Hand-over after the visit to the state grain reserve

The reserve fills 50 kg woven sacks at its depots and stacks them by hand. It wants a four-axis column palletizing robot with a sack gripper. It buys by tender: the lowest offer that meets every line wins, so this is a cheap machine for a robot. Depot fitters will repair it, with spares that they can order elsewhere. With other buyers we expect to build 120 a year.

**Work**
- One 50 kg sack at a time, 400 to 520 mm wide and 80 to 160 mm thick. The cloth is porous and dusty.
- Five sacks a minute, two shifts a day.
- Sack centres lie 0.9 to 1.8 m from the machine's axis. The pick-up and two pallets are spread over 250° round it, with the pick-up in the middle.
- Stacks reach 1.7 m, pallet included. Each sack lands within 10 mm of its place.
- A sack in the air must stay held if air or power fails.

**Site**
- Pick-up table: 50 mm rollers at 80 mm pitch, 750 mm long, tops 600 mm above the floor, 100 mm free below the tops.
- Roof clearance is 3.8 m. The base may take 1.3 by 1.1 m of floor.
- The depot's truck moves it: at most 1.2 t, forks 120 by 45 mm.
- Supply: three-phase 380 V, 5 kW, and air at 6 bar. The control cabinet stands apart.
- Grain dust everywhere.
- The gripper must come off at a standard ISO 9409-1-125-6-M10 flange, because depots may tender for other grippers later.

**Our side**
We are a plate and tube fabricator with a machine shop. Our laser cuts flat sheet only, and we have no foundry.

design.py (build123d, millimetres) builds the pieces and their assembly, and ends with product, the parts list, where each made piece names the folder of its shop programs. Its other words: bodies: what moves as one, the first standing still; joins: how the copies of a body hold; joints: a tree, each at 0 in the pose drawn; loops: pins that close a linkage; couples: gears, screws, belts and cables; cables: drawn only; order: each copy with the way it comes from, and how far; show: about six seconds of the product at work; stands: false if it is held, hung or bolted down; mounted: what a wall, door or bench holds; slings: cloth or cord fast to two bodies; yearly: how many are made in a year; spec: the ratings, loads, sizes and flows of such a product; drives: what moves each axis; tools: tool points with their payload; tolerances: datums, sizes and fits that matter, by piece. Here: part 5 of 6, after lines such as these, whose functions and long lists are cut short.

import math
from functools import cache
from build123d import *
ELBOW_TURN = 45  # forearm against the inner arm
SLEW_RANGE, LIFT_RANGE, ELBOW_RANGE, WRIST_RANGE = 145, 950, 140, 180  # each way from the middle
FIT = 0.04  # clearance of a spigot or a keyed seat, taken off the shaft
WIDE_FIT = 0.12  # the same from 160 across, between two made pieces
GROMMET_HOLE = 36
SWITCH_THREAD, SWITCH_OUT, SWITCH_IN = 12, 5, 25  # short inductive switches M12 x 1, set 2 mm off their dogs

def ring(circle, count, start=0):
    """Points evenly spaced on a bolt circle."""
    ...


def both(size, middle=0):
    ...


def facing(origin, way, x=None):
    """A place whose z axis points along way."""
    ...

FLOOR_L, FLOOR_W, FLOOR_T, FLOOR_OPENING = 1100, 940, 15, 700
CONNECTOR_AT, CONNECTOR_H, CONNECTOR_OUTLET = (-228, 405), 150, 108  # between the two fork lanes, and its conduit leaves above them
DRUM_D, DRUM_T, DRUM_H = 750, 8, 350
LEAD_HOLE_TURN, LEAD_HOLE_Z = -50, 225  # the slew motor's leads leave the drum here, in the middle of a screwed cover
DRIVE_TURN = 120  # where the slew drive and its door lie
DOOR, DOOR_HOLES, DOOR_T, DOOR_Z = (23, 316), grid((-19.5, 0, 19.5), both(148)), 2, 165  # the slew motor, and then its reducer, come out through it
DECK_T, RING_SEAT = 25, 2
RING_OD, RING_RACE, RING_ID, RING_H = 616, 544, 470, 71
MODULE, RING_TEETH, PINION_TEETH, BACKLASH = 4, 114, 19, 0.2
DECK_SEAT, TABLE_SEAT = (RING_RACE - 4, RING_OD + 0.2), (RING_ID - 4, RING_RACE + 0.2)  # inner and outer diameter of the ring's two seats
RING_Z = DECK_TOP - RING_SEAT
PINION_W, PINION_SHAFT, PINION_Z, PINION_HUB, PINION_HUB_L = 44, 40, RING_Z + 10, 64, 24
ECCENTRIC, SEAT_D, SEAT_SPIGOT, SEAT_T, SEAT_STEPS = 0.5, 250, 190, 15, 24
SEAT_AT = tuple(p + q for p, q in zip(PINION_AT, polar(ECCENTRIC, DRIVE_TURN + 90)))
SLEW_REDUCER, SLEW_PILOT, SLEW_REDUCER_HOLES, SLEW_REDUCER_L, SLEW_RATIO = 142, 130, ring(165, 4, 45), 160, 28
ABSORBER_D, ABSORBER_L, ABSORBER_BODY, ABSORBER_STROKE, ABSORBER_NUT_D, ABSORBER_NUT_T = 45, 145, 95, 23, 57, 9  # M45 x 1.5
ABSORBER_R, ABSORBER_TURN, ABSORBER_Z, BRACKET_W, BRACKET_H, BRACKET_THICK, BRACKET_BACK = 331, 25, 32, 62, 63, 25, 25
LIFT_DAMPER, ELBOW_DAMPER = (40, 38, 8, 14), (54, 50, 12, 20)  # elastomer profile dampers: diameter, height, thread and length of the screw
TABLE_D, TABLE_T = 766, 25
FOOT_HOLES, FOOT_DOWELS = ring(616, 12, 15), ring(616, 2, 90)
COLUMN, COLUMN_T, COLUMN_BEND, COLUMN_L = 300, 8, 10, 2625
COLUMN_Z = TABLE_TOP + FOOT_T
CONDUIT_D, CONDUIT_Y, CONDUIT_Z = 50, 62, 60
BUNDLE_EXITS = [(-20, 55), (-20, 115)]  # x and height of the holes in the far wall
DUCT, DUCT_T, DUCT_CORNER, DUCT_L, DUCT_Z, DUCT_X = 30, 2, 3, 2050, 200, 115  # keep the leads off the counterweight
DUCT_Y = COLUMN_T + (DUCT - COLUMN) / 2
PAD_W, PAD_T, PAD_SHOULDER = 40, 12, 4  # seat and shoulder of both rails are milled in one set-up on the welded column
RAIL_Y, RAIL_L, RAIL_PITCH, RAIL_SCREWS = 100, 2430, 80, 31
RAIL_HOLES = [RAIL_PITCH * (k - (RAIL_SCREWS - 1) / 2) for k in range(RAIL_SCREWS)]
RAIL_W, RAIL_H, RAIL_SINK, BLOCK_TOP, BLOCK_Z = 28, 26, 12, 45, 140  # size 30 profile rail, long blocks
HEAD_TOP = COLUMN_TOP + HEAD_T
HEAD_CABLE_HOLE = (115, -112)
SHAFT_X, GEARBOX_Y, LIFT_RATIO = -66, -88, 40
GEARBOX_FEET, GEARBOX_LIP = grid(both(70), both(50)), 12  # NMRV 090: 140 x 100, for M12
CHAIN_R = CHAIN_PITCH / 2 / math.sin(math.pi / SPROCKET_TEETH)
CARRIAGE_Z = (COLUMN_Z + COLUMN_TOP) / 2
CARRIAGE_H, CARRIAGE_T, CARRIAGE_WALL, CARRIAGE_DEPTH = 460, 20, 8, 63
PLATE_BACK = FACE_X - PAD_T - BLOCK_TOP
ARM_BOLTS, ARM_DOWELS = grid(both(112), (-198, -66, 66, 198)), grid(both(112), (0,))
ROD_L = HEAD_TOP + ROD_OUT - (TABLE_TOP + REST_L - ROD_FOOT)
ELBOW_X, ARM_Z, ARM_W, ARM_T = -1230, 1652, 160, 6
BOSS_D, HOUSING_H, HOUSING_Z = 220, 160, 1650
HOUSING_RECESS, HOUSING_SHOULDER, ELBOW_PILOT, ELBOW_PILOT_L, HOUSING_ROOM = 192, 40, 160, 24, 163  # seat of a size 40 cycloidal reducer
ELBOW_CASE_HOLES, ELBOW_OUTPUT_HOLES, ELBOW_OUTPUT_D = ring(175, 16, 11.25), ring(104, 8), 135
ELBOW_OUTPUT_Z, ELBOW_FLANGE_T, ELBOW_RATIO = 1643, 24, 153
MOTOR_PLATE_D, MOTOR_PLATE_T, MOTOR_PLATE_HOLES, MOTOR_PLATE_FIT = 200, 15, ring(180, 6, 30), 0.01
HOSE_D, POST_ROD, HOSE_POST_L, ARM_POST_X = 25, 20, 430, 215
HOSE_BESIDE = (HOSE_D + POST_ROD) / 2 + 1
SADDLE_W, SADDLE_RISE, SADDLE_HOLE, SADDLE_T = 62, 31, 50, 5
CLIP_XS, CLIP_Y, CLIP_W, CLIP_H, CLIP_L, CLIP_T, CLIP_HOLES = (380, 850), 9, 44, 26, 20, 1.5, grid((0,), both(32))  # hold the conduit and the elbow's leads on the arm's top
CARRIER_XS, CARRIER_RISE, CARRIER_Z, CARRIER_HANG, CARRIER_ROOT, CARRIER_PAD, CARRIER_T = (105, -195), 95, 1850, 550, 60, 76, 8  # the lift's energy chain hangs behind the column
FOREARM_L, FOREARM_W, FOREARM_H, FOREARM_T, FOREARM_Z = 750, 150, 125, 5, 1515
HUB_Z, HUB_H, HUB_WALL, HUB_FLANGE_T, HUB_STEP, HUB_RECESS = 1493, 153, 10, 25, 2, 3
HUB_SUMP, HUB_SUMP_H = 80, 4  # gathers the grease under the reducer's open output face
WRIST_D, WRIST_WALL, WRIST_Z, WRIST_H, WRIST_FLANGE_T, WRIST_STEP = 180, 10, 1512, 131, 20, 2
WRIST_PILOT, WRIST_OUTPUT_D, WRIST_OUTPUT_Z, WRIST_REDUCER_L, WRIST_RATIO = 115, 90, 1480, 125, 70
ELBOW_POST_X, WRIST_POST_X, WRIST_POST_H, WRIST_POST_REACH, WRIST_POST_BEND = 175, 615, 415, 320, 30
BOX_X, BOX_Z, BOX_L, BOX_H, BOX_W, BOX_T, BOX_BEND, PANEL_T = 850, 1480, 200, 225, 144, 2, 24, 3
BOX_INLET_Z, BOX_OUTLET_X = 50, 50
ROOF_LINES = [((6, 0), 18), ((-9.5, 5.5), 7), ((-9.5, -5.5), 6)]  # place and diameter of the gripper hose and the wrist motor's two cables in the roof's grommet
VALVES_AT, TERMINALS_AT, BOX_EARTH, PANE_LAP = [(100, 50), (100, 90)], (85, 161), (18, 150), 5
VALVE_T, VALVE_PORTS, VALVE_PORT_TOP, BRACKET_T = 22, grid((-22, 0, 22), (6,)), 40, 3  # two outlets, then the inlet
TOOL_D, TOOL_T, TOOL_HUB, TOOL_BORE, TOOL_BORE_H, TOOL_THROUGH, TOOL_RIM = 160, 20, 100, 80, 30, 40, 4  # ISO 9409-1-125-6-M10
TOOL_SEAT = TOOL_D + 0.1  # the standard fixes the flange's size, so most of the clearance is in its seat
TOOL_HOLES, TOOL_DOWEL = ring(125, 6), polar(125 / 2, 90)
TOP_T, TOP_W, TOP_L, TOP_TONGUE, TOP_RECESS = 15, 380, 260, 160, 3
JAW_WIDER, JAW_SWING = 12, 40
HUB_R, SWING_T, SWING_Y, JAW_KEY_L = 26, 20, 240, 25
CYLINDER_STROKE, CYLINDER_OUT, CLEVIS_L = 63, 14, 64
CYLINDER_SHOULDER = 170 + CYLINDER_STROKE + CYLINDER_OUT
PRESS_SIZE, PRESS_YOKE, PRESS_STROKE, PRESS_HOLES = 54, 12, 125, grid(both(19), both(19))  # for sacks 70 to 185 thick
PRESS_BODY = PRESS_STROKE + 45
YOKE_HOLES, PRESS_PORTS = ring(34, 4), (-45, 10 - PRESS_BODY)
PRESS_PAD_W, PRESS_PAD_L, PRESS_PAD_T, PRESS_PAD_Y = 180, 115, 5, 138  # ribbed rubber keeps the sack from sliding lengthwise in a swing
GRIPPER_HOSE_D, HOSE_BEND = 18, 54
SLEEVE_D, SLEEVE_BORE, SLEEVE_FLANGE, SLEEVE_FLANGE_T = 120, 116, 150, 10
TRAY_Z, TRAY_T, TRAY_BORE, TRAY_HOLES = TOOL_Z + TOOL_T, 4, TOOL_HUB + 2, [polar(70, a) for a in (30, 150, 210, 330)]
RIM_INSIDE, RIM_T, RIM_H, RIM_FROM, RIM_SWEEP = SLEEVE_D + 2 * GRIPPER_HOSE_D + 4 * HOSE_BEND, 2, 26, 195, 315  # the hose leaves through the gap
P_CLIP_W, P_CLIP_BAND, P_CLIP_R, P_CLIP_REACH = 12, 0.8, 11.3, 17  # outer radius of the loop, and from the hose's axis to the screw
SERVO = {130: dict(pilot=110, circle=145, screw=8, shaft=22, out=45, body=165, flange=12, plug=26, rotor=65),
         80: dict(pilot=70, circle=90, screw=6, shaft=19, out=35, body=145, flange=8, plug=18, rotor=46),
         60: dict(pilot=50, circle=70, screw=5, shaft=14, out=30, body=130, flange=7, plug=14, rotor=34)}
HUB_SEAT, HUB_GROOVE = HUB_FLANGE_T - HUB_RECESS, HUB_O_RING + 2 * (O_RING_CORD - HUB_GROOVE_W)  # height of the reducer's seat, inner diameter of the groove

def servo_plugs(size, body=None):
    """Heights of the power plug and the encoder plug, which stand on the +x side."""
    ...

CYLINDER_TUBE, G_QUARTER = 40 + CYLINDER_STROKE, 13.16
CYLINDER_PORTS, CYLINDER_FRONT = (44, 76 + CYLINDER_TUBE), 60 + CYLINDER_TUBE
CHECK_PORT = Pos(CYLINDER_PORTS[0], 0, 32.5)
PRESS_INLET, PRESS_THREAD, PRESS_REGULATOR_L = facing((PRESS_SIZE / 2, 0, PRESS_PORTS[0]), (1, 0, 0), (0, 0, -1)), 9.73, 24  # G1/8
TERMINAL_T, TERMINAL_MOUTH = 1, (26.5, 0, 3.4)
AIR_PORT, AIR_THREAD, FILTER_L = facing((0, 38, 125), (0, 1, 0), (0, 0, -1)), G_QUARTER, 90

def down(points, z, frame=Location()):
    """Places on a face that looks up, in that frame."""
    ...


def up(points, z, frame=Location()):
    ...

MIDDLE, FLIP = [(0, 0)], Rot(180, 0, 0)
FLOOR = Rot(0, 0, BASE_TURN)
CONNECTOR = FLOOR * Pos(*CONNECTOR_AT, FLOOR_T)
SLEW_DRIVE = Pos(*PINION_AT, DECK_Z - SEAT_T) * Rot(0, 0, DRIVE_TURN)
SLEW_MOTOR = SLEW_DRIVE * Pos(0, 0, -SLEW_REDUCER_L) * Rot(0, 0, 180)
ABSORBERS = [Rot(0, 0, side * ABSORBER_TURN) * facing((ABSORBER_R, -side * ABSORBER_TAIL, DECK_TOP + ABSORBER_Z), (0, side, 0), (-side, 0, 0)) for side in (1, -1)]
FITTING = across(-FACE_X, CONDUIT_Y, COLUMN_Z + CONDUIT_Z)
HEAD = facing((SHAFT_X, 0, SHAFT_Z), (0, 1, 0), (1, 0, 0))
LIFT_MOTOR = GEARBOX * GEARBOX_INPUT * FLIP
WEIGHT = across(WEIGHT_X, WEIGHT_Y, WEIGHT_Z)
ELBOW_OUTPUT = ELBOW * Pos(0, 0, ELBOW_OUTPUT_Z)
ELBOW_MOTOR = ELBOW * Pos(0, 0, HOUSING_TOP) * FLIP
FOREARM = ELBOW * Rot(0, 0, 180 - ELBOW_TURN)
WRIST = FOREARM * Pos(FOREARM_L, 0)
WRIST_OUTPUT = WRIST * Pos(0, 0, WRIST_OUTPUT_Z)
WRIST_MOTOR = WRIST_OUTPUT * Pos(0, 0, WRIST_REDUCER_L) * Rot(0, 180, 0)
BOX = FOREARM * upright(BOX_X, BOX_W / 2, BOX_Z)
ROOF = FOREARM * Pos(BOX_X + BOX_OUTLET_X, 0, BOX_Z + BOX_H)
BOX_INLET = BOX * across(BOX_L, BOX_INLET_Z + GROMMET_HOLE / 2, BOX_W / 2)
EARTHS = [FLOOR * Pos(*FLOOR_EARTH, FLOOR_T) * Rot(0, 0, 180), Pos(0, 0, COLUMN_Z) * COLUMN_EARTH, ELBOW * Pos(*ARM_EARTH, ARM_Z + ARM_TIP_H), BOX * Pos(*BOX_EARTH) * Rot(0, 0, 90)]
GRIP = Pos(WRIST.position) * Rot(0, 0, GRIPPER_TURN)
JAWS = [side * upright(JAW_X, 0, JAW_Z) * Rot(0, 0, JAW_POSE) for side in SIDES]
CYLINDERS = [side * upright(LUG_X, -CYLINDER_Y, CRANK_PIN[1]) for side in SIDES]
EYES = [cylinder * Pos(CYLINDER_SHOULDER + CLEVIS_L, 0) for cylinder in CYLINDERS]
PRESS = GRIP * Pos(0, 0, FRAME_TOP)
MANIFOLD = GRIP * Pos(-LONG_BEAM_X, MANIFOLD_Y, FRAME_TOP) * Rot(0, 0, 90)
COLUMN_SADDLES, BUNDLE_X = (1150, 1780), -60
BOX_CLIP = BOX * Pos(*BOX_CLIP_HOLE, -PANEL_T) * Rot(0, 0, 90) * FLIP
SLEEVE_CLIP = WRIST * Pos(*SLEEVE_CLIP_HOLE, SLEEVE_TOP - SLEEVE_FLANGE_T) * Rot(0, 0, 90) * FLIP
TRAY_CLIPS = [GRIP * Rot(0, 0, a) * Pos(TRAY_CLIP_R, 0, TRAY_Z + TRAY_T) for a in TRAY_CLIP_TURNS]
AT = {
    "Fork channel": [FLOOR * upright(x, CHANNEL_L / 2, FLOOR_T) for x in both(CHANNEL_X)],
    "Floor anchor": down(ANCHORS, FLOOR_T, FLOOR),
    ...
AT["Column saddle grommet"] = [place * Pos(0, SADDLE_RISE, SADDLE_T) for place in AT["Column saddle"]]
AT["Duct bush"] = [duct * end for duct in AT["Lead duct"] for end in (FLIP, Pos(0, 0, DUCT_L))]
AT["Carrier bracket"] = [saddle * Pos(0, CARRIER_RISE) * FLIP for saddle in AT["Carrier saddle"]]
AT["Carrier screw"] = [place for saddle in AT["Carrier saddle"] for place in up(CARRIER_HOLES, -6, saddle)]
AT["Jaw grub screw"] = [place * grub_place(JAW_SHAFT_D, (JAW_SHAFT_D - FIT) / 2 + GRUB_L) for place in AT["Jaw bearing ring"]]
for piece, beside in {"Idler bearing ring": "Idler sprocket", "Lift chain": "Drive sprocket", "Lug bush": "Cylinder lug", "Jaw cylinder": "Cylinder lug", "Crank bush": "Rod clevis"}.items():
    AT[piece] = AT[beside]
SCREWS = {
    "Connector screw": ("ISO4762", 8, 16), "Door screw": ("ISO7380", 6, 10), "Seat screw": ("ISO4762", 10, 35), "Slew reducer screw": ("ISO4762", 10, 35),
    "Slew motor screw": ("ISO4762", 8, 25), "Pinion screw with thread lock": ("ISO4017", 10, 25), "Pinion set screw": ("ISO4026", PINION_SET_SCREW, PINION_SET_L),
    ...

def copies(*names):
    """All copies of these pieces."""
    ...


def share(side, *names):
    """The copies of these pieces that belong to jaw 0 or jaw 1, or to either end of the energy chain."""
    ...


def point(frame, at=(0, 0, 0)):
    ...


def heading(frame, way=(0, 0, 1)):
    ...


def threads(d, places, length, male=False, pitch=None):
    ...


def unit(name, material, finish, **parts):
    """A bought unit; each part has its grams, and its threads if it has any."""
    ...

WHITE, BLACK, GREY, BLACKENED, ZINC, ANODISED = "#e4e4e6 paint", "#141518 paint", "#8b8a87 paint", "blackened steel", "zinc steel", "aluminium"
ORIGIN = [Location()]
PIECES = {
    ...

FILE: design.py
    **unit(f"parallel key DIN6885 A 8 x 7 x {JAW_KEY_L}", "steel", "steel", Jaw_key=[10]),
    **unit("hydraulic safety shock absorber M45 x 1.5, stroke 23, 680 J", "steel", BLACKENED, Slew_absorber=[1130, threads(ABSORBER_D, down(MIDDLE, ABSORBER_BODY), ABSORBER_BODY, True, 1.5)]),
    **unit("slotted lock nut M45 x 1.5", "steel", BLACKENED, Absorber_nut=[65, threads(ABSORBER_D, down(MIDDLE, ABSORBER_NUT_T), ABSORBER_NUT_T, pitch=1.5)]),
    **unit("elastomer profile damper 40 x 38 with screw M8, stroke 16, 115 J as an emergency stop", "TPU", "black plastic", Lift_buffer=[40, threads(LIFT_DAMPER[2], ORIGIN, LIFT_DAMPER[3], True)]),
    **unit("elastomer profile damper 54 x 50 with screw M12, stroke 22, 230 J as an emergency stop", "TPU", "black plastic", Elbow_buffer=[90, threads(ELBOW_DAMPER[2], ORIGIN, ELBOW_DAMPER[3], True)]),
    **unit("laminated steel shim for pillow block 207, 2 thick, peels in leaves of 0.05", "steel", "steel", Bearing_shim=[125]),
    **unit("compression spring, wire 1.8, 17 outside, 24 coils, free length 165", "spring steel", ZINC, Axle_spring=[25]),
    **unit(f"ribbed rubber pad {PRESS_PAD_W} x {PRESS_PAD_L} x {PRESS_PAD_T}, NBR, self-adhesive", "rubber", "black rubber", Press_pad=[105]),
    **unit("slit sealing grommet, hole 36, for lines of 18, 7 and 6", "rubber", "black rubber", Roof_grommet=[10]),
    **unit("sealing grommet, hole 36, for a conduit of 25", "rubber", "black rubber", Box_grommet=[8]),
    **unit("flanged end bracket for 50 mm round energy chain, with a strain relief comb for each line", "PA6", "black plastic", Carrier_bracket=[110]),
    **unit("air filter G1/4 with drain and lockable shut-off and dump valve, 10 bar", "aluminium", "#3a3b3e paint",
           Air_filter=[380, threads(AIR_THREAD, ORIGIN, 14, True, 1.337) + threads(AIR_THREAD, down(MIDDLE, FILTER_L), 15, pitch=1.337)]),
    **unit("pilot-operated check valve G1/4 with flow control and manual release, 10 bar", "brass", "nickel", Jaw_check_valve=[55, threads(G_QUARTER, ORIGIN, 9, True, 1.337)]),
    **{name: {"bought": "inductive proximity switch M12 x 1, short body, 24 V DC, 4 mm", "material": "brass", "finish": "nickel", "grams": 22, "threads": threads(SWITCH_THREAD, ORIGIN, SWITCH_IN, True, 1)} for name in ("Slew switch", "Lift switch")},
    **{name: {"bought": "push-in rubber grommet, hole 36, bore 28", "material": "rubber", "finish": "black rubber", "grams": 6} for name in ("Drum grommet", "Column grommet", "Head grommet")},
    **unit("push-in rubber grommet, hole 50, bore 42", "rubber", "black rubber", Column_saddle_grommet=[9]),
    **unit(f"two-hole saddle clip {CLIP_W} x {CLIP_H}, plastic-coated", "steel", "white plastic", Conduit_clip=[28]),
    **{name: {"bought": f"P-clip {GRIPPER_HOSE_D} mm, band {P_CLIP_W} wide, lined, for an M5 screw", "material": "steel", "finish": ZINC, "grams": 9} for name in ("Wrist hose clip", "Tray hose clip")},
    **{name: {"bought": "cable tie 7.6 x 200, nylon, 540 N", "material": "PA6", "finish": "white plastic", "grams": 2, "flexible": True} for name in ("Arm post tie", "Elbow post tie", "Wrist post tie")},
    **{name: {"bought": f"T-slot nut for profile, slot 10, M{d}, slide-in, steel", "material": "steel", "finish": ZINC, "grams": 20, "threads": threads(d, down(MIDDLE, -0.8), 10)}
       for name, d in {"Top slot nut": 10, "Bearing slot nut": 10, "Junction slot nut": 8, "Manifold slot nut": 8}.items()},
    **{name: {"bought": "pleated way cover 316 x 72, fabric 0.35 on 1 mm frames, 65 long when shut and 2100 when open", "material": "fabric", "finish": finish, "grams": 900, "flexible": True}
       for name, finish in {"Lower bellows": "#26272a plastic", "Upper bellows": "#b9b9b9 plastic"}.items()},
    **unit("connector box IP65 with keyed modular socket 24B, 8 power contacts 830 V 40 A, 8 of 400 V 16 A, 75 signal contacts 4 A and earth stud", "aluminium", "#2a2b2e paint",
           Base_connector=[2000, threads(AIR_THREAD, [AIR_PORT], 15, pitch=1.337)]),
    **unit("quick coupling plug for air, bore 7.2, G1/4, 10 bar", "brass", "nickel", Air_inlet=[25, threads(AIR_THREAD, ORIGIN, 14, True, 1.337)]),
    **unit("flanged fitting for 50 mm conduit, with strain relief", "PA6", "#c9c6bd plastic", Conduit_fitting=[90]),
    **unit("polyurethane buffer ring 30 x 17 x 30", "TPU", "white plastic", Rest_ring=[17]),
    **unit("double solenoid air valve 5/2, G1/4, 24 V DC 3 W, with push-in fittings", "aluminium", ANODISED, Solenoid_valve=[290]),
    **unit("relieving air pressure regulator G1/4 with gauge and pressure switch, 10 bar", "aluminium", "#3a3b3e paint", Air_regulator=[240]),
    **unit("terminal strip, 12 double-deck terminals for the 24 V lines", "PA6", "grey plastic", Terminal_strip=[100]),
    **unit("polycarbonate pane 38 x 38 x 2", "PC", "clear", Sight_window=[3]),
    **unit("stainless gauze pad 24 x 65 x 2", "stainless steel 304", "stainless steel", Exhaust_gauze=[8]),
    **unit("sensor junction box IP65, 24 V", "ABS", "#d4442f plastic", Junction_box=[220]),
    **unit("air manifold with six push-in ports and a coupling for four tubes and the sensor cable", "PA6", "white plastic", Air_manifold=[120]),
    **unit("ribbed edge bush for 30 x 30 x 2 tube", "TPE", "black plastic", Duct_bush=[3]),
    **unit("end cap for 40 x 80 profile", "PA6", "black plastic", Beam_cap=[14]),
    **unit(f"ISO air cylinder 50 x {CYLINDER_STROKE} with rear clevis, cushioned, magnetic piston, two reed switches, 1178 N at 6 bar", "aluminium", "#77797c paint",
           Jaw_cylinder=[1250, threads(G_QUARTER, [CHECK_PORT], 11, pitch=1.337)], Cylinder_rod=[480, threads(16, down(MIDDLE, CYLINDER_SHOULDER + 30), 30, True, 1.5)]),
    **unit("rod clevis ISO 8140 M16 x 1.5", "steel", ZINC, Rod_clevis=[300, threads(16, [facing((-CLEVIS_L, 0, 0), (-1, 0, 0))], 32, pitch=1.5)]),
    **unit("clevis pin 12 x 65, grooved", "steel", ZINC, Rear_pin=[60]),
    **unit("clevis pin 16 x 37, grooved", "steel", ZINC, Rod_pin=[65]),
    **unit("steel sleeve 8.4 x 14 x 35, compression limiter", "steel", ZINC, Shoe_sleeve=[27]),
    **unit("sintered bronze bush 12 x 16 x 31", "bronze", "bronze", Lug_bush=[20]),
    **unit("sintered bronze bush 16 x 20 x 15", "bronze", "bronze", Crank_bush=[12]),
    **unit(f"guided compact air cylinder 40 x {PRESS_STROKE}, magnetic piston, reed switch, 750 N at 6 bar", "aluminium", ANODISED,
           Press_cylinder=[650, threads(6, down(PRESS_HOLES, 0), 14) + threads(PRESS_THREAD, [PRESS_INLET], 6.5, pitch=0.907)], Press_rod=[350, threads(6, up(YOKE_HOLES, -PRESS_BODY - PRESS_YOKE), 10)]),
    **unit("screw-in air pressure regulator G1/8 with free return flow, 1 to 8 bar", "brass", "nickel", Press_regulator=[35, threads(PRESS_THREAD, ORIGIN, 6, True, 0.907)]),
}

CARRIER = ("Carrier saddle", "Carrier bracket", "Carrier screw")
BODIES = {
    "base": ["Floor plate-1"],
    "slew pinion": copies("Slew reducer output", "Slew pinion", "Pinion washer", "Pinion screw with thread lock", "Pinion set screw"),
    "slew rotor": copies("Slew rotor", "Slew reducer input"),
    "column": copies("Slewing ring gear", "Inner ring screw", "Turntable", "Slew dog", "Dust skirt", "Skirt screw", "Foot flange", "Foot dowel", "Foot washer", "Foot bolt", "Key plug",
                     "Column near half", "Column far half", "Lead duct", "Duct bush", "Column hatch", "Hatch screw", "Rail pad", "Lift rail", "Rail screw", "Head plate", "Lifting eye", "Buffer post", "Lift buffer", "Lift switch",
                     "Column saddle", "Column saddle grommet", "Conduit fitting", "Fitting screw", "Column grommet", "Head grommet", "Lower bellows", "Upper bellows", "Lift gearbox", "Gearbox screw",
                     "Lift motor", "Lift motor screw", "Bearing riser", "Head bearing", "Head bearing washer", "Head bearing screw", "Bearing shim", "Lift chain", "Tension stud", "Stud lock nut",
                     "Axle spring", "Tension nut", "Idler axle", "Idler bearing ring", "Idler circlip", "Rest post", "Rest ring", "Guide rod", "Rod washer", "Rod nut", "Parking screw")
    + share(0, *CARRIER) + ["Earth terminal-2", "Earth screw-2"],
    "head shaft": copies("Lift gearbox wheel", "Head shaft", "Gearbox key", "Sprocket key", "Shaft washer", "Shaft screw with thread lock", "Drive sprocket", "Sprocket set screw", "Head bearing ring", "Head grub screw"),
    "lift rotor": copies("Lift rotor", "Lift gearbox worm"),
    **{f"idler {k}": [f"Idler sprocket-{k}"] for k in (1, 2)},
    "counterweight": copies("Front weight", "Back weight", "Weight anchor", "Weight screw", "Weight shoe", "Shoe sleeve", "Shoe screw"),
    "carriage": copies("Rail block", "Carriage plate", "Carriage cheek", "Carriage end", "Block screw", "Carriage anchor", "Clamp washer", "Clamp screw", "Jack bar", "Jack screw", "Switch cam",
                       "Arm flange", "Arm dowel", "Arm washer", "Arm bolt", "Arm web", "Arm bottom", "Arm top", "Arm rib", "Conduit clip", "Clip screw", "Arm post", "Arm post tie", "Elbow housing", "Elbow reducer",
                       "Elbow O-ring", "Elbow reducer screw", "Motor plate", "Motor plate screw", "Elbow motor", "Elbow motor screw", "Grease plug", "Hand hole cover",
                       "Hand hole screw", "Buffer pad", "Stop rib") + share(1, *CARRIER) + ["Earth terminal-3", "Earth screw-3"],
    "elbow rotor": copies("Elbow rotor", "Elbow reducer input"),
    "forearm": copies("Elbow reducer output", "Hub tube", "Hub flange", "Hub O-ring", "Drain plug", "Hub screw", "Hub cover", "Hub cover screw", "Forearm web", "Forearm flat", "Elbow post", "Elbow stop", "Elbow buffer",
                      "Elbow post tie", "Wrist post", "Wrist post tie", "Wrist tube", "Wrist flange", "Wrist reducer", "Wrist reducer screw", "Wrist motor", "Wrist motor screw",
                      "Wrist cover", "Wrist cover screw", "Box bracket", "Box shell", "Box panel", "Box roof", "Lid bar", "Box lid", "Lid screw", "Roof grommet", "Box grommet", "Solenoid valve",
                      "Valve screw", "Air regulator", "Terminal strip", "Panel screw", "Panel nut", "Sight window", "Exhaust gauze", "Box earth screw", "Box earth nut",
                      "Hose sleeve", "Wrist hose clip", "Box clip screw", "Box clip nut", "Sleeve clip screw") + ["Earth terminal-4"],
    "wrist rotor": copies("Wrist rotor", "Wrist reducer input"),
    "gripper": copies("Wrist reducer output", "Tool flange", "Flange screw", "Top plate", "Tool dowel", "Tool screw", "Cross beam", "Long beam", "Beam washer", "Beam screw", "Beam cap", "Top slot nut",
                      "Top plate screw", "Junction box", "Junction slot nut", "Junction screw", "Air manifold", "Manifold slot nut", "Manifold screw",
                      "Jaw bearing", "Bearing slot nut", "Jaw bearing washer", "Jaw bearing screw", "Cylinder lug", "Lug bush", "Lug screw",
                      "Press cylinder", "Press cylinder screw", "Press regulator", "Hose tray", "Tray rim", "Tray screw", "Tray hose clip", "Tray clip screw", "Tray clip nut"),
    **{f"jaw {k + 1}": share(k, "Jaw shaft", "Jaw bearing ring", "Jaw grub screw", "Jaw key", "Crank", "Crank bush", "Swing arm", "Jaw set screw", "Finger bar", "Bar screw", "Finger", "Finger screw") for k in (0, 1)},
    **{f"barrel {k + 1}": share(k, "Jaw cylinder", "Jaw check valve", "Rear pin", "Rear clip") for k in (0, 1)},
    **{f"rod {k + 1}": share(k, "Cylinder rod", "Rod clevis", "Rod pin", "Rod clip") for k in (0, 1)},
    "press": copies("Press rod", "Press plate", "Press pad", "Press plate screw with thread lock"),
}


def joined(how, name, *others):
    """Every copy of one piece joined to every copy of the others."""
    return [[a, b, how] for a in copies(name) for b in copies(*others)]


def paired(how, name, other):
    """Each copy of one piece joined to its own copy of the other."""
    first, second = copies(name), copies(other)
    return [[a, second[k * len(second) // len(first)], how] for k, a in enumerate(first)]


# The hose tray is TIG welded. All other welds are MAG seams; those weldments are then stress-relieved, machined at their seats and painted
JOINS = [
    *joined("weld", "Floor plate", "Fork channel", "Drum shell"), *joined("weld", "Deck", "Drum shell", "Slew stop"), *joined("weld", "Turntable", "Slew dog", "Rest post"),
    *joined("weld", "Column near half", "Column far half", "Foot flange", "Head plate", "Lead duct"), *joined("weld", "Column far half", "Foot flange", "Head plate", "Column saddle"),
    ["Rail pad-1", "Column near half-1", "weld"], ["Rail pad-2", "Column far half-1", "weld"], *joined("weld", "Head plate", "Lifting eye"),
    ["Buffer post-1", "Foot flange-1", "weld"], ["Buffer post-2", "Head plate-1", "weld"],
    ["Carrier saddle-1", "Column far half-1", "weld"], ["Carrier saddle-2", "Carriage cheek-2", "weld"], *joined("weld", "Carriage plate", "Buffer pad"), *paired("weld", "Buffer pad", "Carriage end"),
    *joined("weld", "Stop rib", "Arm web", "Arm bottom"), *joined("weld", "Forearm flat", "Elbow stop"),
    *joined("weld", "Carriage plate", "Carriage cheek", "Carriage end", "Jack bar", "Switch cam"), *joined("weld", "Carriage cheek", "Carriage end"), *joined("weld", "Hose tray", "Tray rim"),
    *joined("weld", "Arm web", "Arm flange", "Arm bottom", "Arm top", "Arm rib", "Elbow housing"), *joined("weld", "Arm bottom", "Arm flange", "Arm rib", "Elbow housing", "Arm post"),
    *joined("weld", "Arm top", "Arm flange", "Elbow housing", "Arm post"),
    *joined("weld", "Hub tube", "Hub flange", "Forearm web", "Forearm flat"), *joined("weld", "Wrist tube", "Wrist flange", "Forearm web", "Forearm flat", "Box bracket"),
    *joined("weld", "Forearm web", "Forearm flat"), *joined("weld", "Forearm flat", "Elbow post", "Wrist post"),
    *joined("weld", "Box shell", "Box bracket", "Box panel", "Box roof"), *joined("weld", "Box roof", "Box panel"), ["Lid bar-1", "Box shell-1", "weld"], ["Lid bar-2", "Box roof-1", "weld"],
    *joined("press", "Foot dowel", "Turntable"), *joined("press", "Arm dowel", "Carriage plate"), *joined("press", "Tool dowel", "Tool flange"),
    # Grommets, bushes of ducts and end caps hold by ribs or barbs, which are drawn as tight stems
    *joined("press", "Drum grommet", "Lead cover"), *joined("press", "Column grommet", "Column far half"), *joined("press", "Head grommet", "Head plate"),
    *joined("press", "Roof grommet", "Box roof"), *joined("press", "Box grommet", "Box shell"),
    *paired("press", "Duct bush", "Lead duct"), *paired("press", "Beam cap", "Long beam"), *paired("press", "Shoe sleeve", "Weight shoe"),
    *paired("press", "Column saddle grommet", "Column saddle"), *paired("press", "Lug bush", "Cylinder lug"), *paired("press", "Crank bush", "Crank"),
    *joined("tie", "Arm post tie", "Arm post"), *joined("tie", "Elbow post tie", "Elbow post"), *joined("tie", "Wrist post tie", "Wrist post"),
    *joined("glue", "Box panel", "Sight window", "Exhaust gauze"), *joined("glue", "Press plate", "Press pad"), *paired("glue", "Rest ring", "Rest post"),
    # The bellows hold by hook-and-loop tape, and pull off to reach rails and chains; only the tape is glued
    ["Lower bellows-1", "Foot flange-1", "glue"], ["Lower bellows-1", "Carriage end-1", "glue"], ["Upper bellows-1", "Head plate-1", "glue"], ["Upper bellows-1", "Carriage end-2", "glue"],
]


def joint(name, kind, base, moves, frame, limits=None, axis=(0, 0, 1)):
    return {"name": name, "type": kind, "on": base, "moves": moves, "at": point(frame), "axis": heading(frame, axis), **({"range": list(limits)} if limits else {})}


GRIP_SHUT = CYLINDER_STROKE - CYLINDER_OUT

JOINTS = [
    joint("slew", "hinge", "base", "column", Pos(0, 0, RING_Z + RING_H / 2), both(SLEW_RANGE)),
    joint("slew pinion", "hinge", "base", "slew pinion", SLEW_DRIVE),
    joint("slew rotor", "hinge", "base", "slew rotor", SLEW_MOTOR),
    joint("lift", "slide", "column", "carriage", Pos(PLATE_BACK, 0, CARRIAGE_Z), both(LIFT_RANGE)),
    joint("head shaft", "hinge", "column", "head shaft", HEAD),
    joint("lift rotor", "hinge", "column", "lift rotor", LIFT_MOTOR),
    *[joint(f"idler {k + 1}", "hinge", "column", f"idler {k + 1}", place) for k, place in enumerate(AT["Idler sprocket"])],
    joint("counterweight", "slide", "column", "counterweight", Pos(WEIGHT.position), both(LIFT_RANGE)),
    joint("elbow", "hinge", "carriage", "forearm", ELBOW_OUTPUT, both(ELBOW_RANGE, ELBOW_TURN)),
    joint("elbow rotor", "hinge", "carriage", "elbow rotor", ELBOW_MOTOR, axis=(0, 0, -1)),
    joint("wrist", "hinge", "forearm", "gripper", WRIST_OUTPUT, both(WRIST_RANGE)),
    joint("wrist rotor", "hinge", "forearm", "wrist rotor", WRIST_MOTOR, axis=(0, 0, -1)),
    *[joint(f"barrel {k + 1}", "hinge", "gripper", f"barrel {k + 1}", CYLINDERS[k], (-2, 2)) for k in (0, 1)],
    *[joint(f"grip {k + 1}", "slide", f"barrel {k + 1}", f"rod {k + 1}", CYLINDERS[k] * Pos(CYLINDER_SHOULDER, 0), (-CYLINDER_OUT, GRIP_SHUT), (1, 0, 0)) for k in (0, 1)],
    *[joint(f"jaw {k + 1}", "hinge", "gripper", f"jaw {k + 1}", JAWS[k], (-JAW_WIDER, JAW_SWING), (0, 0, -1)) for k in (0, 1)],
    joint("press", "slide", "gripper", "press", PRESS * Pos(0, 0, -PRESS_BODY), (0, PRESS_STROKE), (0, 0, -1)),
]

CHAIN_PER_DEGREE = math.radians(CHAIN_R)
COUPLES = [
    {"follows": "slew pinion", "drive": "slew", "ratio": RING_TEETH / PINION_TEETH, "between": ["Slew pinion-1", "Slewing ring gear-1"]},
    {"follows": "slew rotor", "drive": "slew pinion", "ratio": SLEW_RATIO, "between": ["Slew reducer input-1", "Slew reducer output-1"], "unit": True},
    {"follows": "head shaft", "drive": "lift", "ratio": 1 / CHAIN_PER_DEGREE, "between": ["Drive sprocket-1", "Carriage anchor-1"], "belt": "Lift chain-1"},
    {"follows": "lift rotor", "drive": "head shaft", "ratio": LIFT_RATIO, "between": ["Lift gearbox worm-1", "Lift gearbox wheel-1"], "unit": True},
    {"follows": "counterweight", "drive": "head shaft", "ratio": -CHAIN_PER_DEGREE, "between": ["Weight anchor-1", "Drive sprocket-2"], "belt": "Lift chain-2"},
    {"follows": "idler 1", "drive": "counterweight", "ratio": -1 / CHAIN_PER_DEGREE, "between": ["Idler sprocket-1", "Weight anchor-1"], "belt": "Lift chain-1"},
    {"follows": "idler 2", "drive": "lift", "ratio": 1 / CHAIN_PER_DEGREE, "between": ["Idler sprocket-2", "Carriage anchor-2"], "belt": "Lift chain-2"},
    {"follows": "elbow rotor", "drive": "elbow", "ratio": ELBOW_RATIO, "between": ["Elbow reducer input-1", "Elbow reducer output-1"], "unit": True},
    {"follows": "wrist rotor", "drive": "wrist", "ratio": WRIST_RATIO, "between": ["Wrist reducer input-1", "Wrist reducer output-1"], "unit": True},
]

DRIVES = [
    # The slew's drive is limited to 1200 N m, so that one absorber can stop the arm against it
    {"joint": "slew", "by": ["Slew motor-1", "Slew rotor-1"], "rated": 950, "peak": 1200, "speed": 70},
    # The lift's drive limits its motor to 11.7 N m, which is 353 of the gearbox's 360 N m, and ramps at 1.3 m/s2, which with a sack takes 180 N m
    {"joint": "lift", "by": ["Lift motor-1", "Lift rotor-1"], "rated": 2000, "peak": 3100, "speed": 550, "brake": True},
    {"joint": "elbow", "by": ["Elbow motor-1", "Elbow rotor-1"], "rated": 290, "peak": 870, "speed": 120},
    {"joint": "wrist", "by": ["Wrist motor-1", "Wrist rotor-1"], "rated": 70, "peak": 200, "speed": 180},
    *[{"joint": f"grip {k}", "by": [f"Jaw cylinder-{k}", f"Cylinder rod-{k}"], "rated": 1178, "peak": 1178, "speed": 125} for k in (1, 2)],
    {"joint": "press", "by": ["Press cylinder-1", "Press rod-1"], "rated": 250, "peak": 250, "speed": 300},  # behind its 2 bar regulator
]


def held(datums, *features):
    """A piece's datum faces, and at each of these points the fit of a round face, or what else is held there."""
    return {"general": "ISO 2768-mK", "datums": [point(Location(), at) for at in datums],
            "features": [{"at": point(Location(), at), **({"size": what} if isinstance(what, str) else what)} for at, what in features]}


TOLERANCES = {
    "Deck": held([(sum(DECK_SEAT) / 4, 0, DECK_T - RING_SEAT), (DECK_SEAT[1] / 2, 0, DECK_T - RING_SEAT / 2)], ((*SEAT_AT, DECK_T / 2), "H8")),
    "Eccentric seat": held([((SEAT_D + SEAT_SPIGOT) / 4 + 10, 0, SEAT_T)], (((SEAT_SPIGOT - WIDE_FIT) / 2, 0, 1.5 * SEAT_T), "h8"), ((0, -ECCENTRIC, SEAT_T), "H8")),
    "Turntable": held([(sum(TABLE_SEAT) / 4, 0, RING_SEAT), (TABLE_SEAT[1] / 2, 0, RING_SEAT / 2)], *[((x, y, TABLE_T / 2), "H12") for x, y in FOOT_DOWELS]),
    "Carriage plate": held([(RAIL_Y, BLOCK_Z, 0)], ((0, BLOCK_Z, -CARRIAGE_T), {"place": 0.05}), *[((x, y, -CARRIAGE_T / 2), "H12") for x, y in ARM_DOWELS]),
    "Rail pad": held([(RAIL_PITCH / 2, 0, 0)], ((RAIL_PITCH / 2, 0, PAD_T), {"place": 0.04}), ((0, RAIL_W / 2, PAD_T + PAD_SHOULDER / 2), {"place": 0.03})),
    "Slew pinion": held([(PINION_HUB / 2 - 5, 0, -PINION_HUB_L)], ((-PINION_SHAFT / 2, 0, 0), "H6")),
    "Hub flange": held([(HUB_SUMP / 2 + 2, 0, HUB_SEAT)], ((ELBOW_OUTPUT_D / 2, 0, HUB_FLANGE_T - 2), "H7")),
    "Wrist flange": held([(WRIST_PILOT / 2 + 4, 0, 0)], ((WRIST_PILOT / 2, 0, WRIST_FLANGE_T / 2), "H7")),
    "Elbow housing": held([(ELBOW_PILOT / 2 + 4, 0, HOUSING_SHOULDER), (ELBOW_PILOT / 2, 0, HOUSING_SHOULDER + ELBOW_PILOT_L / 2)], ((ELBOW_PILOT / 2, 0, HOUSING_SHOULDER + ELBOW_PILOT_L / 2), "H7"),
                          ((MOTOR_PLATE_D / 2, 0, HOUSING_H - MOTOR_PLATE_T / 2), {"size": "H7", "position": 0.03})),
    "Motor plate": held([(MOTOR_PLATE_D / 2 - 5, 0, 0), ((MOTOR_PLATE_D - MOTOR_PLATE_FIT) / 2, 0, MOTOR_PLATE_T / 2)], (((MOTOR_PLATE_D - MOTOR_PLATE_FIT) / 2, 0, MOTOR_PLATE_T / 2), "h6"),
                        ((SERVO[80]["pilot"] / 2, 0, MOTOR_PLATE_T / 2), {"size": "H7", "position": 0.02})),
    "Tool flange": held([(TOOL_D / 2 - 5, 0, 0)], (((TOOL_D - FIT) / 2, 0, TOOL_T / 2), "h8"), ((*TOOL_DOWEL, TOOL_T / 2), "H7"), ((TOOL_BORE / 2, 0, TOOL_BORE_H / 2), "H7")),
    "Top plate": held([(TOOL_D / 2 - 5, 0, TOP_T - TOP_RECESS)], ((TOOL_SEAT / 2, 0, TOP_T - TOP_RECESS / 2), "H8")),
}

# ---- Order of assembly
X, Y, Z = (1, 0, 0), (0, 1, 0), (0, 0, 1)
BACK_X, BACK_Y, BELOW = (-1, 0, 0), (0, -1, 0), (0, 0, -1)


def put(names, way=None, travel=60, frame=Location()):
    """One step for all copies of these pieces, for single copies or for a group."""
    parts = [copy for name in names.split(", ") for copy in (copies(name) if name in PIECES else [name])]
    return {"put": parts, **({"from": heading(frame, way), "travel": travel} if way else {})}


def each(name, way=Z, travel=60, only=None):
    """A step for each copy, along a direction of its own place."""
    return [put(copy, way, travel, place) for copy, place in zip(copies(name), AT[name]) if only is None or copy in only]


def screw_in(name, only=None):
    """Screws come along their own axes; those that point the same way share a step."""
    ways = {}
    for copy, place in zip(copies(name), AT[name]):
        if only is None or copy in only:
            ways.setdefault(tuple(heading(place)), []).append(copy)
    return [{"put": parts, "from": list(way), "travel": SCREWS[name][2] + 25} for way, parts in ways.items()]


def group(name, *steps):
    return {"group": name, "steps": list(steps)}


def earth(k):
    return [put(f"Earth terminal-{k}", Z, 20, EARTHS[k - 1]), *screw_in("Earth screw", [f"Earth screw-{k}"])]


def motor(name, frame):
    return [put(f"{name} motor, {name} rotor", BELOW, 80, frame), *screw_in(f"{name} motor screw")]


def jaw_steps(k):
    mine, frame, n = BODIES[f"jaw {k + 1}"], JAWS[k], k + 1
    keys, arms, blocks, rings = (share(k, name) for name in ("Jaw key", "Swing arm", "Jaw bearing", "Jaw bearing ring"))
    return [
        group(f"crank {n}", put(f"Crank-{n}"), put(f"Crank bush-{n}", Z, 30, frame)),
        group(f"jaw {n}", put(f"Jaw shaft-{n}"), put(keys[1], X, 20, frame), put(f"@crank {n}", Z, 200, frame),
              put(f"{blocks[0]}, {rings[0]}", Z, 100, frame), put(f"{blocks[1]}, {rings[1]}", BELOW, 100, frame), put(f"{keys[0]}, {keys[2]}", X, 20, frame),
              put(arms[0], BELOW, 50, frame), put(arms[1], Z, 50, frame), *screw_in("Jaw set screw", mine), *screw_in("Jaw grub screw", mine)),
        group(f"rake {n}", put(f"Finger bar-{n}"), put(", ".join(share(k, "Finger")), X, 50, frame), *screw_in("Finger screw", mine)),
    ]


def rail_steps(k):
    """The blocks go onto the rail first, and are pushed aside for the screws under them."""
    (lower, upper), screws = share(k, "Rail block"), list(zip(share(k, "Rail screw"), RAIL_HOLES))
    free, covered = (", ".join(copy for copy, z in screws if (abs(abs(z) - BLOCK_Z) < RAIL_PITCH) == hidden) for hidden in (False, True))
    return [group(f"rail {k + 1}", put(f"Lift rail-{k + 1}"), put(lower, BELOW, RAIL_L / 2), put(upper, Z, RAIL_L / 2)), put(f"@rail {k + 1}", BACK_X, 100), put(free, BACK_X, 50),
            {**put(covered, BACK_X, 50), "aside": {lower: [0, 0, -2 * RAIL_PITCH], upper: [0, 0, 2 * RAIL_PITCH]}}]


def absorber_steps(k):
    frame, (rear, front) = ABSORBERS[k], share(k, "Absorber nut")
    return [group(f"absorber {k + 1}", put(f"Slew absorber-{k + 1}"), put(front, Z, ABSORBER_L, frame)), put(f"@absorber {k + 1}", Z, BRACKET_BACK + BRACKET_THICK + 5, frame),
            {"put": [rear], "path": [[(BRACKET_BACK + 0.5) * v for v in heading(frame, BELOW)], [0, 0, 80]]}]


def through_door(names, *moves):
    """The way out of the drum, in moves toward the service door and up."""
    return {**put(names), "path": [point(Rot(0, 0, DRIVE_TURN), (out, 0, rise)) for out, rise in moves]}


ORDER = [
    put("Floor plate"), put("Fork channel", Z), put("Drum shell", Z), put("Deck", Z), put("Slew stop", Z), *absorber_steps(0), *absorber_steps(1), put("Slew switch", Z, 80),
    put("Base connector", Z), *screw_in("Connector screw"), put("Air filter", Y, 30, FLOOR), put("Air inlet", Y, 30, FLOOR), *earth(1),
    group("slew drive", put("Slew reducer, Slew reducer output, Slew reducer input"), put("Slew pinion", Z, 80), put("Pinion washer", Z), put("Pinion screw with thread lock", Z),
          *screw_in("Pinion set screw"), put("Eccentric seat", Z, 120), *screw_in("Slew reducer screw")),
    through_door("@slew drive", (0, -142), (400, 0)), put("Seat washer", BELOW), *screw_in("Seat screw"),
    through_door("Slew motor, Slew rotor", (0, -49), (88, 0), (0, 42), (300, 0)), *screw_in("Slew motor screw"),
    put("Slewing ring outer, Slewing ring gear", Z, 100), *screw_in("Outer ring screw"),
    group("turntable", put("Turntable"), put("Slew dog", BELOW), put("Rest post", Z), put("Rest ring", Z)), put("@turntable", Z, 100), *screw_in("Inner ring screw"), *each("Dust skirt", Y, 400), *screw_in("Skirt screw"),
    put("Service door", X, 60, Rot(0, 0, DRIVE_TURN)), *screw_in("Door screw"), put("Floor anchor", Z, 500),
    put("Lead cover", X, 60, Rot(0, 0, LEAD_HOLE_TURN)), *screw_in("Lead cover screw"), put("Drum grommet", X, 30, Rot(0, 0, LEAD_HOLE_TURN)),
    *screw_in("Tension stud"), put("Stud lock nut", Z, 200), put("Axle spring", Z, 200),
    group("idlers", put("Idler axle"), put("Idler sprocket-1, Idler bearing ring-1", BACK_Y, 100), put("Idler sprocket-2, Idler bearing ring-2", Y, 100),
          put("Idler circlip-1", BACK_Y, 80), put("Idler circlip-2", Y, 80)),
    put("@idlers", Z, 100), put("Tension nut", Z), put("Foot dowel", Z),  # the springs hold the axle up against its self-locking nuts, which a socket sets from above, through the lower hatch
    group("counterweight", put("Front weight"), put("Weight shoe", X), put("Shoe sleeve", X), put("Back weight", X), *screw_in("Shoe screw"), put("Weight anchor", X, 120), *screw_in("Weight screw")),
    group("column", put("Foot flange"), put("Column near half", Z), put("Lead duct", Y), put("Column far half", Y), put("Rail pad", BACK_X), put("Buffer post-1", Z), put("Head plate", Z),
          put("Buffer post-2", BELOW), put("Lifting eye", Z), put("Column saddle, Carrier saddle-1", Y), put("Column saddle grommet", Z, 30), *each("Lift buffer", travel=30), *rail_steps(0), *rail_steps(1),
          *each("Duct bush", travel=20), put("Lift switch", BACK_X, 80), put("Column grommet", Y, 30), put("Conduit fitting", X), *screw_in("Fitting screw"), *earth(2),
          put("@counterweight", BELOW, 1750), *screw_in("Parking screw")),
    put("@column", Z, 350), *each("Foot washer"), *screw_in("Foot bolt"), put("Key plug", Z, 30), put("Head grommet", Z, 30), put("Guide rod", Z, ROD_L + 20), put("Rod washer", Z), put("Rod nut", Z),
    group("head shaft", put("Head shaft"), put("Gearbox key, Sprocket key", X, 20), put("Drive sprocket-1", Y, 160), put("Drive sprocket-2", Y, 120), *screw_in("Sprocket set screw"),
          put("Head bearing, Head bearing ring", Y, 80), put("Head grub screw", X, 40)),
    group("head drive", put("Lift gearbox, Lift gearbox wheel, Lift gearbox worm"),
          *[{"put": [copy], "path": [[0, 0, 32], [0, math.copysign(60, y), 0]]} for copy, (x, y) in zip(copies("Gearbox screw"), GEARBOX_FEET)],
          put("@head shaft", Y, 170), put("Shaft washer", BACK_Y), put("Shaft screw with thread lock", BACK_Y), *motor("Lift", LIFT_MOTOR)),
    put("Bearing riser", Z), put("Bearing shim", Z), put("@head drive", Z, 120), put("Head bearing washer", Z), *screw_in("Head bearing screw"),
    group("carriage", put("Carriage plate"), put("Carriage cheek", X, 100), put("Carriage end", X, 100), put("Buffer pad", X, 100), put("Jack bar, Switch cam", X), put("Carrier saddle-2", Y), put("Arm dowel", BACK_X),
          put("Carriage anchor", X), put("Clamp washer", BACK_X), *screw_in("Clamp screw"), *screw_in("Jack screw")),
    put("@carriage", BACK_X, 120), *screw_in("Block screw"),
    {"put": copies("Lift chain"), "in_place": "threaded"},  # the anchors are slackened for it
    put("Column hatch", X, 30), *screw_in("Hatch screw"), put("Carrier bracket", BELOW), *each("Carrier screw", travel=80),
    group("elbow reducer", put("Elbow reducer, Elbow reducer output, Elbow reducer input"), put("Elbow O-ring", Z, 130)),
    group("inner arm", put("Arm bottom"), put("Elbow housing", BACK_X, 150), put("Arm rib, Stop rib", Z), put("Arm web-1", BACK_Y), put("Arm web-2", Y), put("Arm top", Z, 200), put("Arm flange", X),
          put("Arm post", Z, 200), put("@elbow reducer", BELOW, 200), *screw_in("Elbow reducer screw"),
          put("Motor plate", Z), *screw_in("Motor plate screw"), *motor("Elbow", ELBOW_MOTOR), *each("Grease plug", travel=30), *earth(3)),
    put("@inner arm", BACK_X), put("Arm washer", BACK_X), *screw_in("Arm bolt"), put("Hand hole cover", BELOW, 30), *screw_in("Hand hole screw"),
    group("valve box", put("Box shell"), put("Box panel", BELOW, 30, BOX), put("Box roof", Z), put("Lid bar", Z, 30, BOX)),
    group("forearm", put("Hub tube"), put("Hub flange", Z), put("Forearm flat", X, 60, FOREARM), put("Forearm web-1", BACK_Y, 60, FOREARM), put("Forearm web-2", Y, 60, FOREARM),
          put("Wrist tube", X, 100, FOREARM), put("Wrist flange", BELOW), put("Box bracket", X, 60, FOREARM), put("@valve box", X, 60, FOREARM), put("Elbow post, Wrist post, Elbow stop", Z, 160),
          *each("Elbow buffer", travel=30), put("Wrist reducer, Wrist reducer output, Wrist reducer input", BELOW, 130), put("Hose sleeve", BELOW), *screw_in("Wrist reducer screw"), *motor("Wrist", WRIST_MOTOR),
          put("Wrist cover", Z, 120), *screw_in("Wrist cover screw"), put("Roof grommet", Z, 30), put("Box grommet", Z, 30, BOX_INLET), put("Sight window, Exhaust gauze", Z, 170, BOX),
          {"put": ["Air regulator-1"], "path": [[n * v for v in heading(BOX, way)] for way, n in ((Z, 15), (BACK_Y, 30), (Z, 160))]},
          put("Solenoid valve, Terminal strip", Z, 170, BOX), *screw_in("Valve screw"), *screw_in("Panel screw"), put("Panel nut", Z, 170, BOX),
          *each("Wrist hose clip"), *screw_in("Sleeve clip screw"), *screw_in("Box clip screw"),
          {"put": ["Box clip nut-1"], "path": [[n * v for v in heading(BOX, way)] for way, n in ((Z, 70), (Y, 20), (Z, 100))]},
          *screw_in("Box earth screw"), put("Earth terminal-4", Z, 170, BOX), put("Box earth nut", Z, 170, BOX), put("Box lid", Z, 30, BOX), *screw_in("Lid screw"), put("Hub O-ring", Z, 20)),
    {"put": ["@forearm"], "path": [[0, 0, -400]]}, *screw_in("Hub screw"), put("Drain plug", BELOW, 150), put("Hub cover", BELOW), *screw_in("Hub cover screw"),
    group("hose tray", put("Hose tray"), put("Tray rim", Z), put("Tray hose clip", Z), *screw_in("Tray clip screw"), put("Tray clip nut", BELOW)),
    group("tool flange", put("Tool flange"), put("Tool dowel", BELOW), put("@hose tray", Z), *screw_in("Tray screw")), put("@tool flange", BELOW), *screw_in("Flange screw"),
    *jaw_steps(0), *jaw_steps(1),
    *[group(f"lug {k + 1}", put(f"Cylinder lug-{k + 1}"), put(f"Lug bush-{k + 1}", Z, 50, CYLINDERS[k])) for k in (0, 1)],
    *[group(f"cylinder {k + 1}", put(f"Jaw cylinder-{k + 1}, Cylinder rod-{k + 1}"), put(f"Rod clevis-{k + 1}", X, 50, CYLINDERS[k]), put(f"Jaw check valve-{k + 1}", Z, 30, CYLINDERS[k])) for k in (0, 1)],
    group("gripper", put("Top plate"), put("Press cylinder, Press rod", BELOW), *screw_in("Press cylinder screw"), put("Press regulator", X, 30, GRIP),
          put("@lug 1", BELOW), put("@lug 2", BELOW), *screw_in("Lug screw"),
          put("@cylinder 1", BELOW, 100), put("@cylinder 2", BELOW, 100), *each("Rear pin", travel=70), *each("Rear clip", BACK_X, 30),
          put("Cross beam", BELOW), put("Top slot nut, Bearing slot nut, Junction slot nut", X, 500, GRIP), *screw_in("Top plate screw"),
          *each("Long beam", X), put("Manifold slot nut", Y, 300, GRIP), *each("Beam washer", travel=20), *screw_in("Beam screw"), *each("Beam cap", travel=30),
          put("@jaw 1", BELOW, 150), put("@jaw 2", BELOW, 150), put("Jaw bearing washer", BELOW, 150), *screw_in("Jaw bearing screw"),
          *[{"put": [pin], "path": [[n * v for v in heading(eye, way)] for way, n in ((Z, 42), (X, 65), (Y, 150))]} for pin, eye in zip(copies("Rod pin"), EYES)],
          *each("Rod clip", BACK_X, 25), put("@rake 1", X, 60, JAWS[0]), put("@rake 2", X, 60, JAWS[1]), *screw_in("Bar screw"),
          put("Junction box, Air manifold", Z), *screw_in("Junction screw"), *screw_in("Manifold screw"), put("Press plate", BELOW, 100), *screw_in("Press plate screw with thread lock"), put("Press pad", BELOW, 100)),
    put("@gripper", BELOW, 120), *screw_in("Tool screw"),
    put("Lower bellows, Upper bellows", BACK_X, 100), *each("Conduit clip"), *screw_in("Clip screw"), {"put": copies("Arm post tie", "Elbow post tie", "Wrist post tie"), "in_place": "tied"},
]

# ---- Cables
def via(body, at, way, frame=Location()):
    return [body, point(frame, at), heading(frame, way)]


def beside(route, u, v, side=Z):
    """A way that keeps u to the side of a route and v above it; side is where u points at the start."""
    side, before, stops = Vector(side), Vector(route[0][2]), []
    for body, at, way in route:
        way = Vector(way)
        side, before = (side - (before + way) * side.dot(way) / (1 + before.dot(way))).normalized(), way
        stops.append([body, [round(c, 2) for c in Vector(at) + side * u + way.cross(side) * v], list(way)])
    return stops


def backward(route):
    return [[body, at, [-c for c in way]] for body, at, way in route[::-1]]


def cable(d, finish, *parts):
    return {"d": d, "finish": finish, "through": [stop for part in parts for stop in part]}


def plug(body, frame, size, k, way=X, length=None):
    """The mouth of a servo's power plug (0) or encoder plug (1)."""
    return via(body, (size / 2 + 1.5 * SERVO[size]["plug"], 0, servo_plugs(size, length)[k]), way, frame)


PALE, HOSE, LEAD_GREY, AIR, GREEN_YELLOW = "#bdbab2 plastic", "#dedede plastic", "#2a2a2c plastic", "#2f6fb5 plastic", "#8fb32a plastic"
LEAD_HOLE = Rot(0, 0, LEAD_HOLE_TURN) * Pos(DRUM_D / 2 + DOOR_T, 0, FLOOR_T + LEAD_HOLE_Z)
FITTING_Z = COLUMN_Z + CONDUIT_Z
FLOOR_LOOP = [via("base", (-110, 0, CONNECTOR_OUTLET), BACK_X, CONNECTOR), via("base", (-540, 400, 115), (-1, -0.08, -0.15), FLOOR), via("base", (-765, 150, 27), BACK_Y, FLOOR),
              via("base", (-740, -100, 27), (0.15, -1, 0), FLOOR),
              via("base", (-450, -590, 27), (1, -0.6, 0), FLOOR), via("base", (-30, -686, 27), X, FLOOR), via("base", (486, -634, 27), (1, 0.25, 0), FLOOR),
              via("base", (870, -60, 80), (0.1, 0.9, 0.45)), via("base", (780, 70, 285), (-0.55, 0.15, 0.8)), via("column", (490, CONDUIT_Y, FITTING_Z - 28), (-1, 0, 0.3)),
              via("column", (0, 0, 45), BELOW, FITTING), via("column", (0, 0, 0), BELOW, FITTING)]
DRUM_LEADS = [via("base", (-60, 0, 0), X, LEAD_HOLE), via("base", (3, 0, 0), X, LEAD_HOLE), via("base", (45, 0, -48), BELOW, LEAD_HOLE), via("base", (35, -402, 110), BELOW, FLOOR),
              via("base", (-50, -398, 31), BACK_X, FLOOR), via("base", (-220, -332, 33), (-0.83, 0.55, 0.05), FLOOR),
              # The leads follow the drum, over the top of the fork channel
              via("base", (-355, -180, 94), (-0.45, 0.9, 0.1), FLOOR), via("base", (-398, 0, 93), Y, FLOOR), via("base", (-362, 168, 93), (0.42, 0.9, -0.1), FLOOR), via("base", (-275, 292, 48), (0.7, 0.7, -0.25), FLOOR)]
COLUMN_HOSE_Y = COLUMN / 2 + SADDLE_RISE
CARRIER_Y, CARRIER_R = COLUMN / 2 + CARRIER_RISE, (CARRIER_XS[0] - CARRIER_XS[1]) / 2
# A closed round energy chain holds all lines to the arm, clamped in the bracket at each end; it is drawn as a tube
ENERGY_CHAIN = [*[via("column", (CARRIER_XS[0], CARRIER_Y, CARRIER_Z - z), BELOW) for z in (0, CARRIER_HANG)],
                via("carriage", (CARRIER_XS[0] - CARRIER_R, CARRIER_Y, CARRIER_Z - CARRIER_HANG - CARRIER_R), BACK_X),
                *[via("carriage", (CARRIER_XS[1], CARRIER_Y, CARRIER_Z - z), Z) for z in (CARRIER_HANG, 0)]]
LIFT_LOOP = [via("column", (BUNDLE_X, COLUMN_HOSE_Y, 800), Z), via("column", (BUNDLE_X, COLUMN_HOSE_Y, CARRIER_Z + 15), Z),
             via("column", ((BUNDLE_X + CARRIER_XS[0]) / 2, (COLUMN_HOSE_Y + CARRIER_Y) / 2, CARRIER_Z + 100), (1, 0.39, 0)), *ENERGY_CHAIN,
             via("carriage", (-255, 185, CARRIER_Z + 120), (-0.5, -1, 0.2))]


def along_arm(y, h):
    """A line under both clips on the arm's top, y beside its middle and h above it."""
    return [via("carriage", (x, y - CLIP_Y, h), BACK_X, clip) for clip in AT["Conduit clip"][::-1] for x in (CLIP_L, -CLIP_L)]


ARM_POST_HOSE, ELBOW_POST_HOSE, WRIST_POST_HOSE = ELBOW_X + ARM_POST_X + HOSE_BESIDE, ELBOW_POST_X + HOSE_BESIDE, FOREARM_Z + WRIST_POST_H + HOSE_BESIDE
INLET = (BOX_L - 10, BOX_INLET_Z + GROMMET_HOLE / 2, BOX_W / 2)
ARCH = [*along_arm(0, CLIP_H / 2), via("carriage", (-925, 0, 1842), BACK_X), via("carriage", (ARM_POST_HOSE, 0, 1950), Z), via("carriage", (ARM_POST_HOSE, 0, 2072), Z),
        via("carriage", (-1085, 18, 2162), (-1, 0.25, -0.12)), via("forearm", (135, 0, 2085), (1, 0, -0.5), FOREARM), via("forearm", (ELBOW_POST_HOSE, 0, 1990), BELOW, FOREARM),
        via("forearm", (ELBOW_POST_HOSE, 0, 1806), BELOW, FOREARM), via("forearm", (268, 0, 1728), (1, 0, -0.4), FOREARM), via("forearm", (410, 0, 1654), X, FOREARM), via("forearm", (470, 0, 1652), X, FOREARM),
        via("forearm", (560, 0, 1742), Z, FOREARM), via("forearm", (560, 0, WRIST_POST_HOSE - 90), Z, FOREARM), via("forearm", (650, 0, WRIST_POST_HOSE), X, FOREARM),
        via("forearm", (925, 0, WRIST_POST_HOSE), X, FOREARM), via("forearm", (1130, 0, 1770), (0.3, 0, -1), FOREARM), via("forearm", (1145, 0, 1635), BELOW, FOREARM),
        via("forearm", (BOX_L + 8, *INLET[1:]), BACK_X, BOX), via("forearm", INLET, BACK_X, BOX)]
EXITS = [(x, COLUMN / 2, COLUMN_Z + z) for x, z in BUNDLE_EXITS]
ARM_CONDUIT = [via("column", (10, -5, -COLUMN_T - 2), BELOW, FITTING), via("column", (55, CONDUIT_Y + 10, EXITS[0][2]), BACK_X), via("column", EXITS[0], Y), via("column", (-35, 205, 630), (-0.2, 0, 1)),
               *LIFT_LOOP, *ARCH]
DUCTS = [[via("column", (x, DUCT_Y, COLUMN_Z + DUCT_Z + z), Z) for z in (-10, DUCT_L + 10)] for x in both(DUCT_X)]
HEAD_LEADS = [via("column", (HEAD_CABLE_HOLE[0] - 15, -10, FITTING_Z + 25), (0, -1, 0.2)), *DUCTS[1], via("column", (HEAD_CABLE_HOLE[0], DUCT_Y + 2, 3050), Z),
              via("column", (HEAD_CABLE_HOLE[0], -117, HEAD_TOP + 15), Z)]


def in_clip(body, clip, way):
    return [via(body, (P_CLIP_REACH, y * way, P_CLIP_R), (0, way, 0), clip) for y in both(P_CLIP_W / 2)]


def round_about(body, frame, radius, angle, z, way):
    """A stop on a circle about a frame's z axis, run anticlockwise (1) or clockwise (-1)."""
    return via(body, (radius, 0, z), (0, way, 0), frame * Rot(0, 0, angle))


# The gripper hose is clipped to the valve box and the sleeve, winds round the sleeve, turns back, and follows the tray's rim through two more clips to the manifold.
# Half a turn of the wrist either way rolls the bend 130 degrees round the sleeve and 50 along the rim, and it stays short of the clips.
HOSE_INNER, HOSE_OUTER, HOSE_Z, HOSE_TURN = (SLEEVE_D + GRIPPER_HOSE_D) / 2, (RIM_INSIDE - GRIPPER_HOSE_D) / 2, TRAY_Z + TRAY_T + GRIPPER_HOSE_D / 2, 290
ROLLING_BEND = WRIST * Rot(0, 0, HOSE_TURN) * Pos(HOSE_INNER + HOSE_BEND, 0)
GRIPPER_HOSE = [*[via("forearm", (*ROOF_LINES[0][0], z), Z, ROOF) for z in (-12, 8)], via("forearm", (50, 54, 78), (1, 1.2, 0), ROOF), via("forearm", (145, 165, -75), BELOW, ROOF),
                *in_clip("forearm", BOX_CLIP, -1), *in_clip("forearm", SLEEVE_CLIP, -1),
                *[round_about("forearm", WRIST, HOSE_INNER, a, HOSE_Z, 1) for a in (215, 250, HOSE_TURN)],
                *[round_about("gripper", ROLLING_BEND, HOSE_BEND, a, HOSE_Z, -1) for a in (90, 45, 0)],
                round_about("gripper", GRIP, HOSE_OUTER, 350, HOSE_Z, -1), *in_clip("gripper", TRAY_CLIPS[1], -1),
                *[round_about("gripper", GRIP, HOSE_OUTER, a, HOSE_Z, -1) for a in (290, 260, 230)], *in_clip("gripper", TRAY_CLIPS[0], -1),
                via("gripper", (-186, 56, HOSE_Z), (-0.1, 1, 0), GRIP), via("gripper", (0, -20, 36), Y, MANIFOLD)]
HOSE_CORES, CONDUIT_CORES = ring(10.4, 5, 18), ring(11.6, 4)


def from_base(y, z, air=False):
    """A line comes from the base's socket or air inlet through the floor conduit, and leaves it inside the column, y and z off its middle."""
    route = backward(beside(backward(FLOOR_LOOP), y, z, Y))
    _, side, height = point(CONNECTOR.inverse(), route[0][1])
    source = via("base", point(AIR_PORT, (0, 0, -15)), BACK_Y, CONNECTOR) if air else via("base", (CONNECTOR_OUTLET - 22 - height, side, CONNECTOR_H - 4), BELOW, CONNECTOR)
    return [source, via("base", (-75, side, height), BACK_X, CONNECTOR), *route, via("column", (y, z, -COLUMN_T - 2), BELOW, FITTING)]


def in_box(d, finish, *stops):
    return cable(d, finish, [via("forearm", stop[:3], stop[3], BOX) for stop in stops])


def to_box(d, finish, k, *stops):
    """A line that runs in both conduits, at its place in the arm's, into the valve box."""
    u, v = CONDUIT_CORES[k]
    return cable(d, finish, from_base(10 + u, v - 5, finish == AIR), beside(ARM_CONDUIT, u, v, Y)[1:], in_box(d, finish, *stops)["through"])


def in_hose(d, finish, k, *stops):
    """A line from the valve box through the gripper hose."""
    return cable(d, finish, in_box(d, finish, *stops)["through"], beside(GRIPPER_HOSE, *HOSE_CORES[k], heading(FOREARM, X)))


def valve_port(k, port, way):
    return (*(a + b for a, b in zip(VALVES_AT[k], VALVE_PORTS[port])), VALVE_PORT_TOP, way)


def to_earth(body, k):
    return [via(body, TERMINAL_MOUTH, BACK_X, EARTHS[k])]


def on_gripper(d, finish, *stops):
    return cable(d, finish, [stop if isinstance(stop, list) else via("gripper", stop[:3], stop[3], GRIP) for stop in stops])


def jaw_port(k, port):
    """The side of an elbow fitting on a jaw cylinder that looks toward the manifold."""
    toward = 1 - 2 * k
    return via(f"barrel {k + 1}", (CYLINDER_PORTS[port] - 8 * toward, 0, 43), (toward, 0, 0), CYLINDERS[k])


def gland(x, z):
    return [via("base", (x, -58, 24 + z), Y, CONNECTOR)]

# Supply, all from the cabinet through the base connector: 3 x 380 V, 16 A for the four servo drives; 24 V DC, 5 A for the brake, valves and sensors; air at 6 bar.
# The breakers of the drives and the fuse of the 24 V rail are in the cabinet. Base, column, inner arm and forearm each have an earth wire (the forearm's is a core of the control cable); the motors' cables carry their own.
# The cabinet's stop buttons and gate switches, in two channels, brake all four drives to a stand, then drop the lift brake and take the torque off.
# If the power fails, the drives of slew, elbow and wrist brake their motors through resistors.
# The valves stay as they are, and a check valve on each jaw cylinder keeps the sack gripped if the air fails or a tube bursts. The shut-off valve at the base vents the robot, the check valves' buttons the cylinders.
# The slew and lift motors take the base connector's 40 A contacts, the elbow and wrist motors its 16 A contacts.
# Slew motor (drive 1, limited to 7.6 A, 4 x 2.5 mm2), its encoder and the three slew switches (24 V inputs): leads from the base connector into the drum.
# Lift motor (drive 2, limited to 10 A, 4 x 2.5 mm2) with its brake (24 V, 1 A output), its encoder and the two lift switches: floor conduit, then leads inside the column.
# Elbow motor (drive 3, 8 A peak, 4 x 1 mm2) and its encoder: floor conduit, then the energy chain, and leads along the inner arm.
# Wrist motor (drive 4, 5 A peak, 4 x 0.75 mm2) and its encoder: two screened cables, unbroken from the base connector to the motor's plugs, in the floor conduit and the arm conduit.
# The four valve coils (24 V outputs) and the pressure switch: a control cable, with the air line, in the same conduits to the valve box, whose terminals carry only 24 V.
# Reed switches of the three cylinders (24 V inputs): leads to the junction box, then the gripper hose, which also carries the four air tubes: two from the jaws' valve, two from the press's.
CABLES = [
    cable(CONDUIT_D, PALE, FLOOR_LOOP),
    cable(CONDUIT_D, LEAD_GREY, ENERGY_CHAIN),
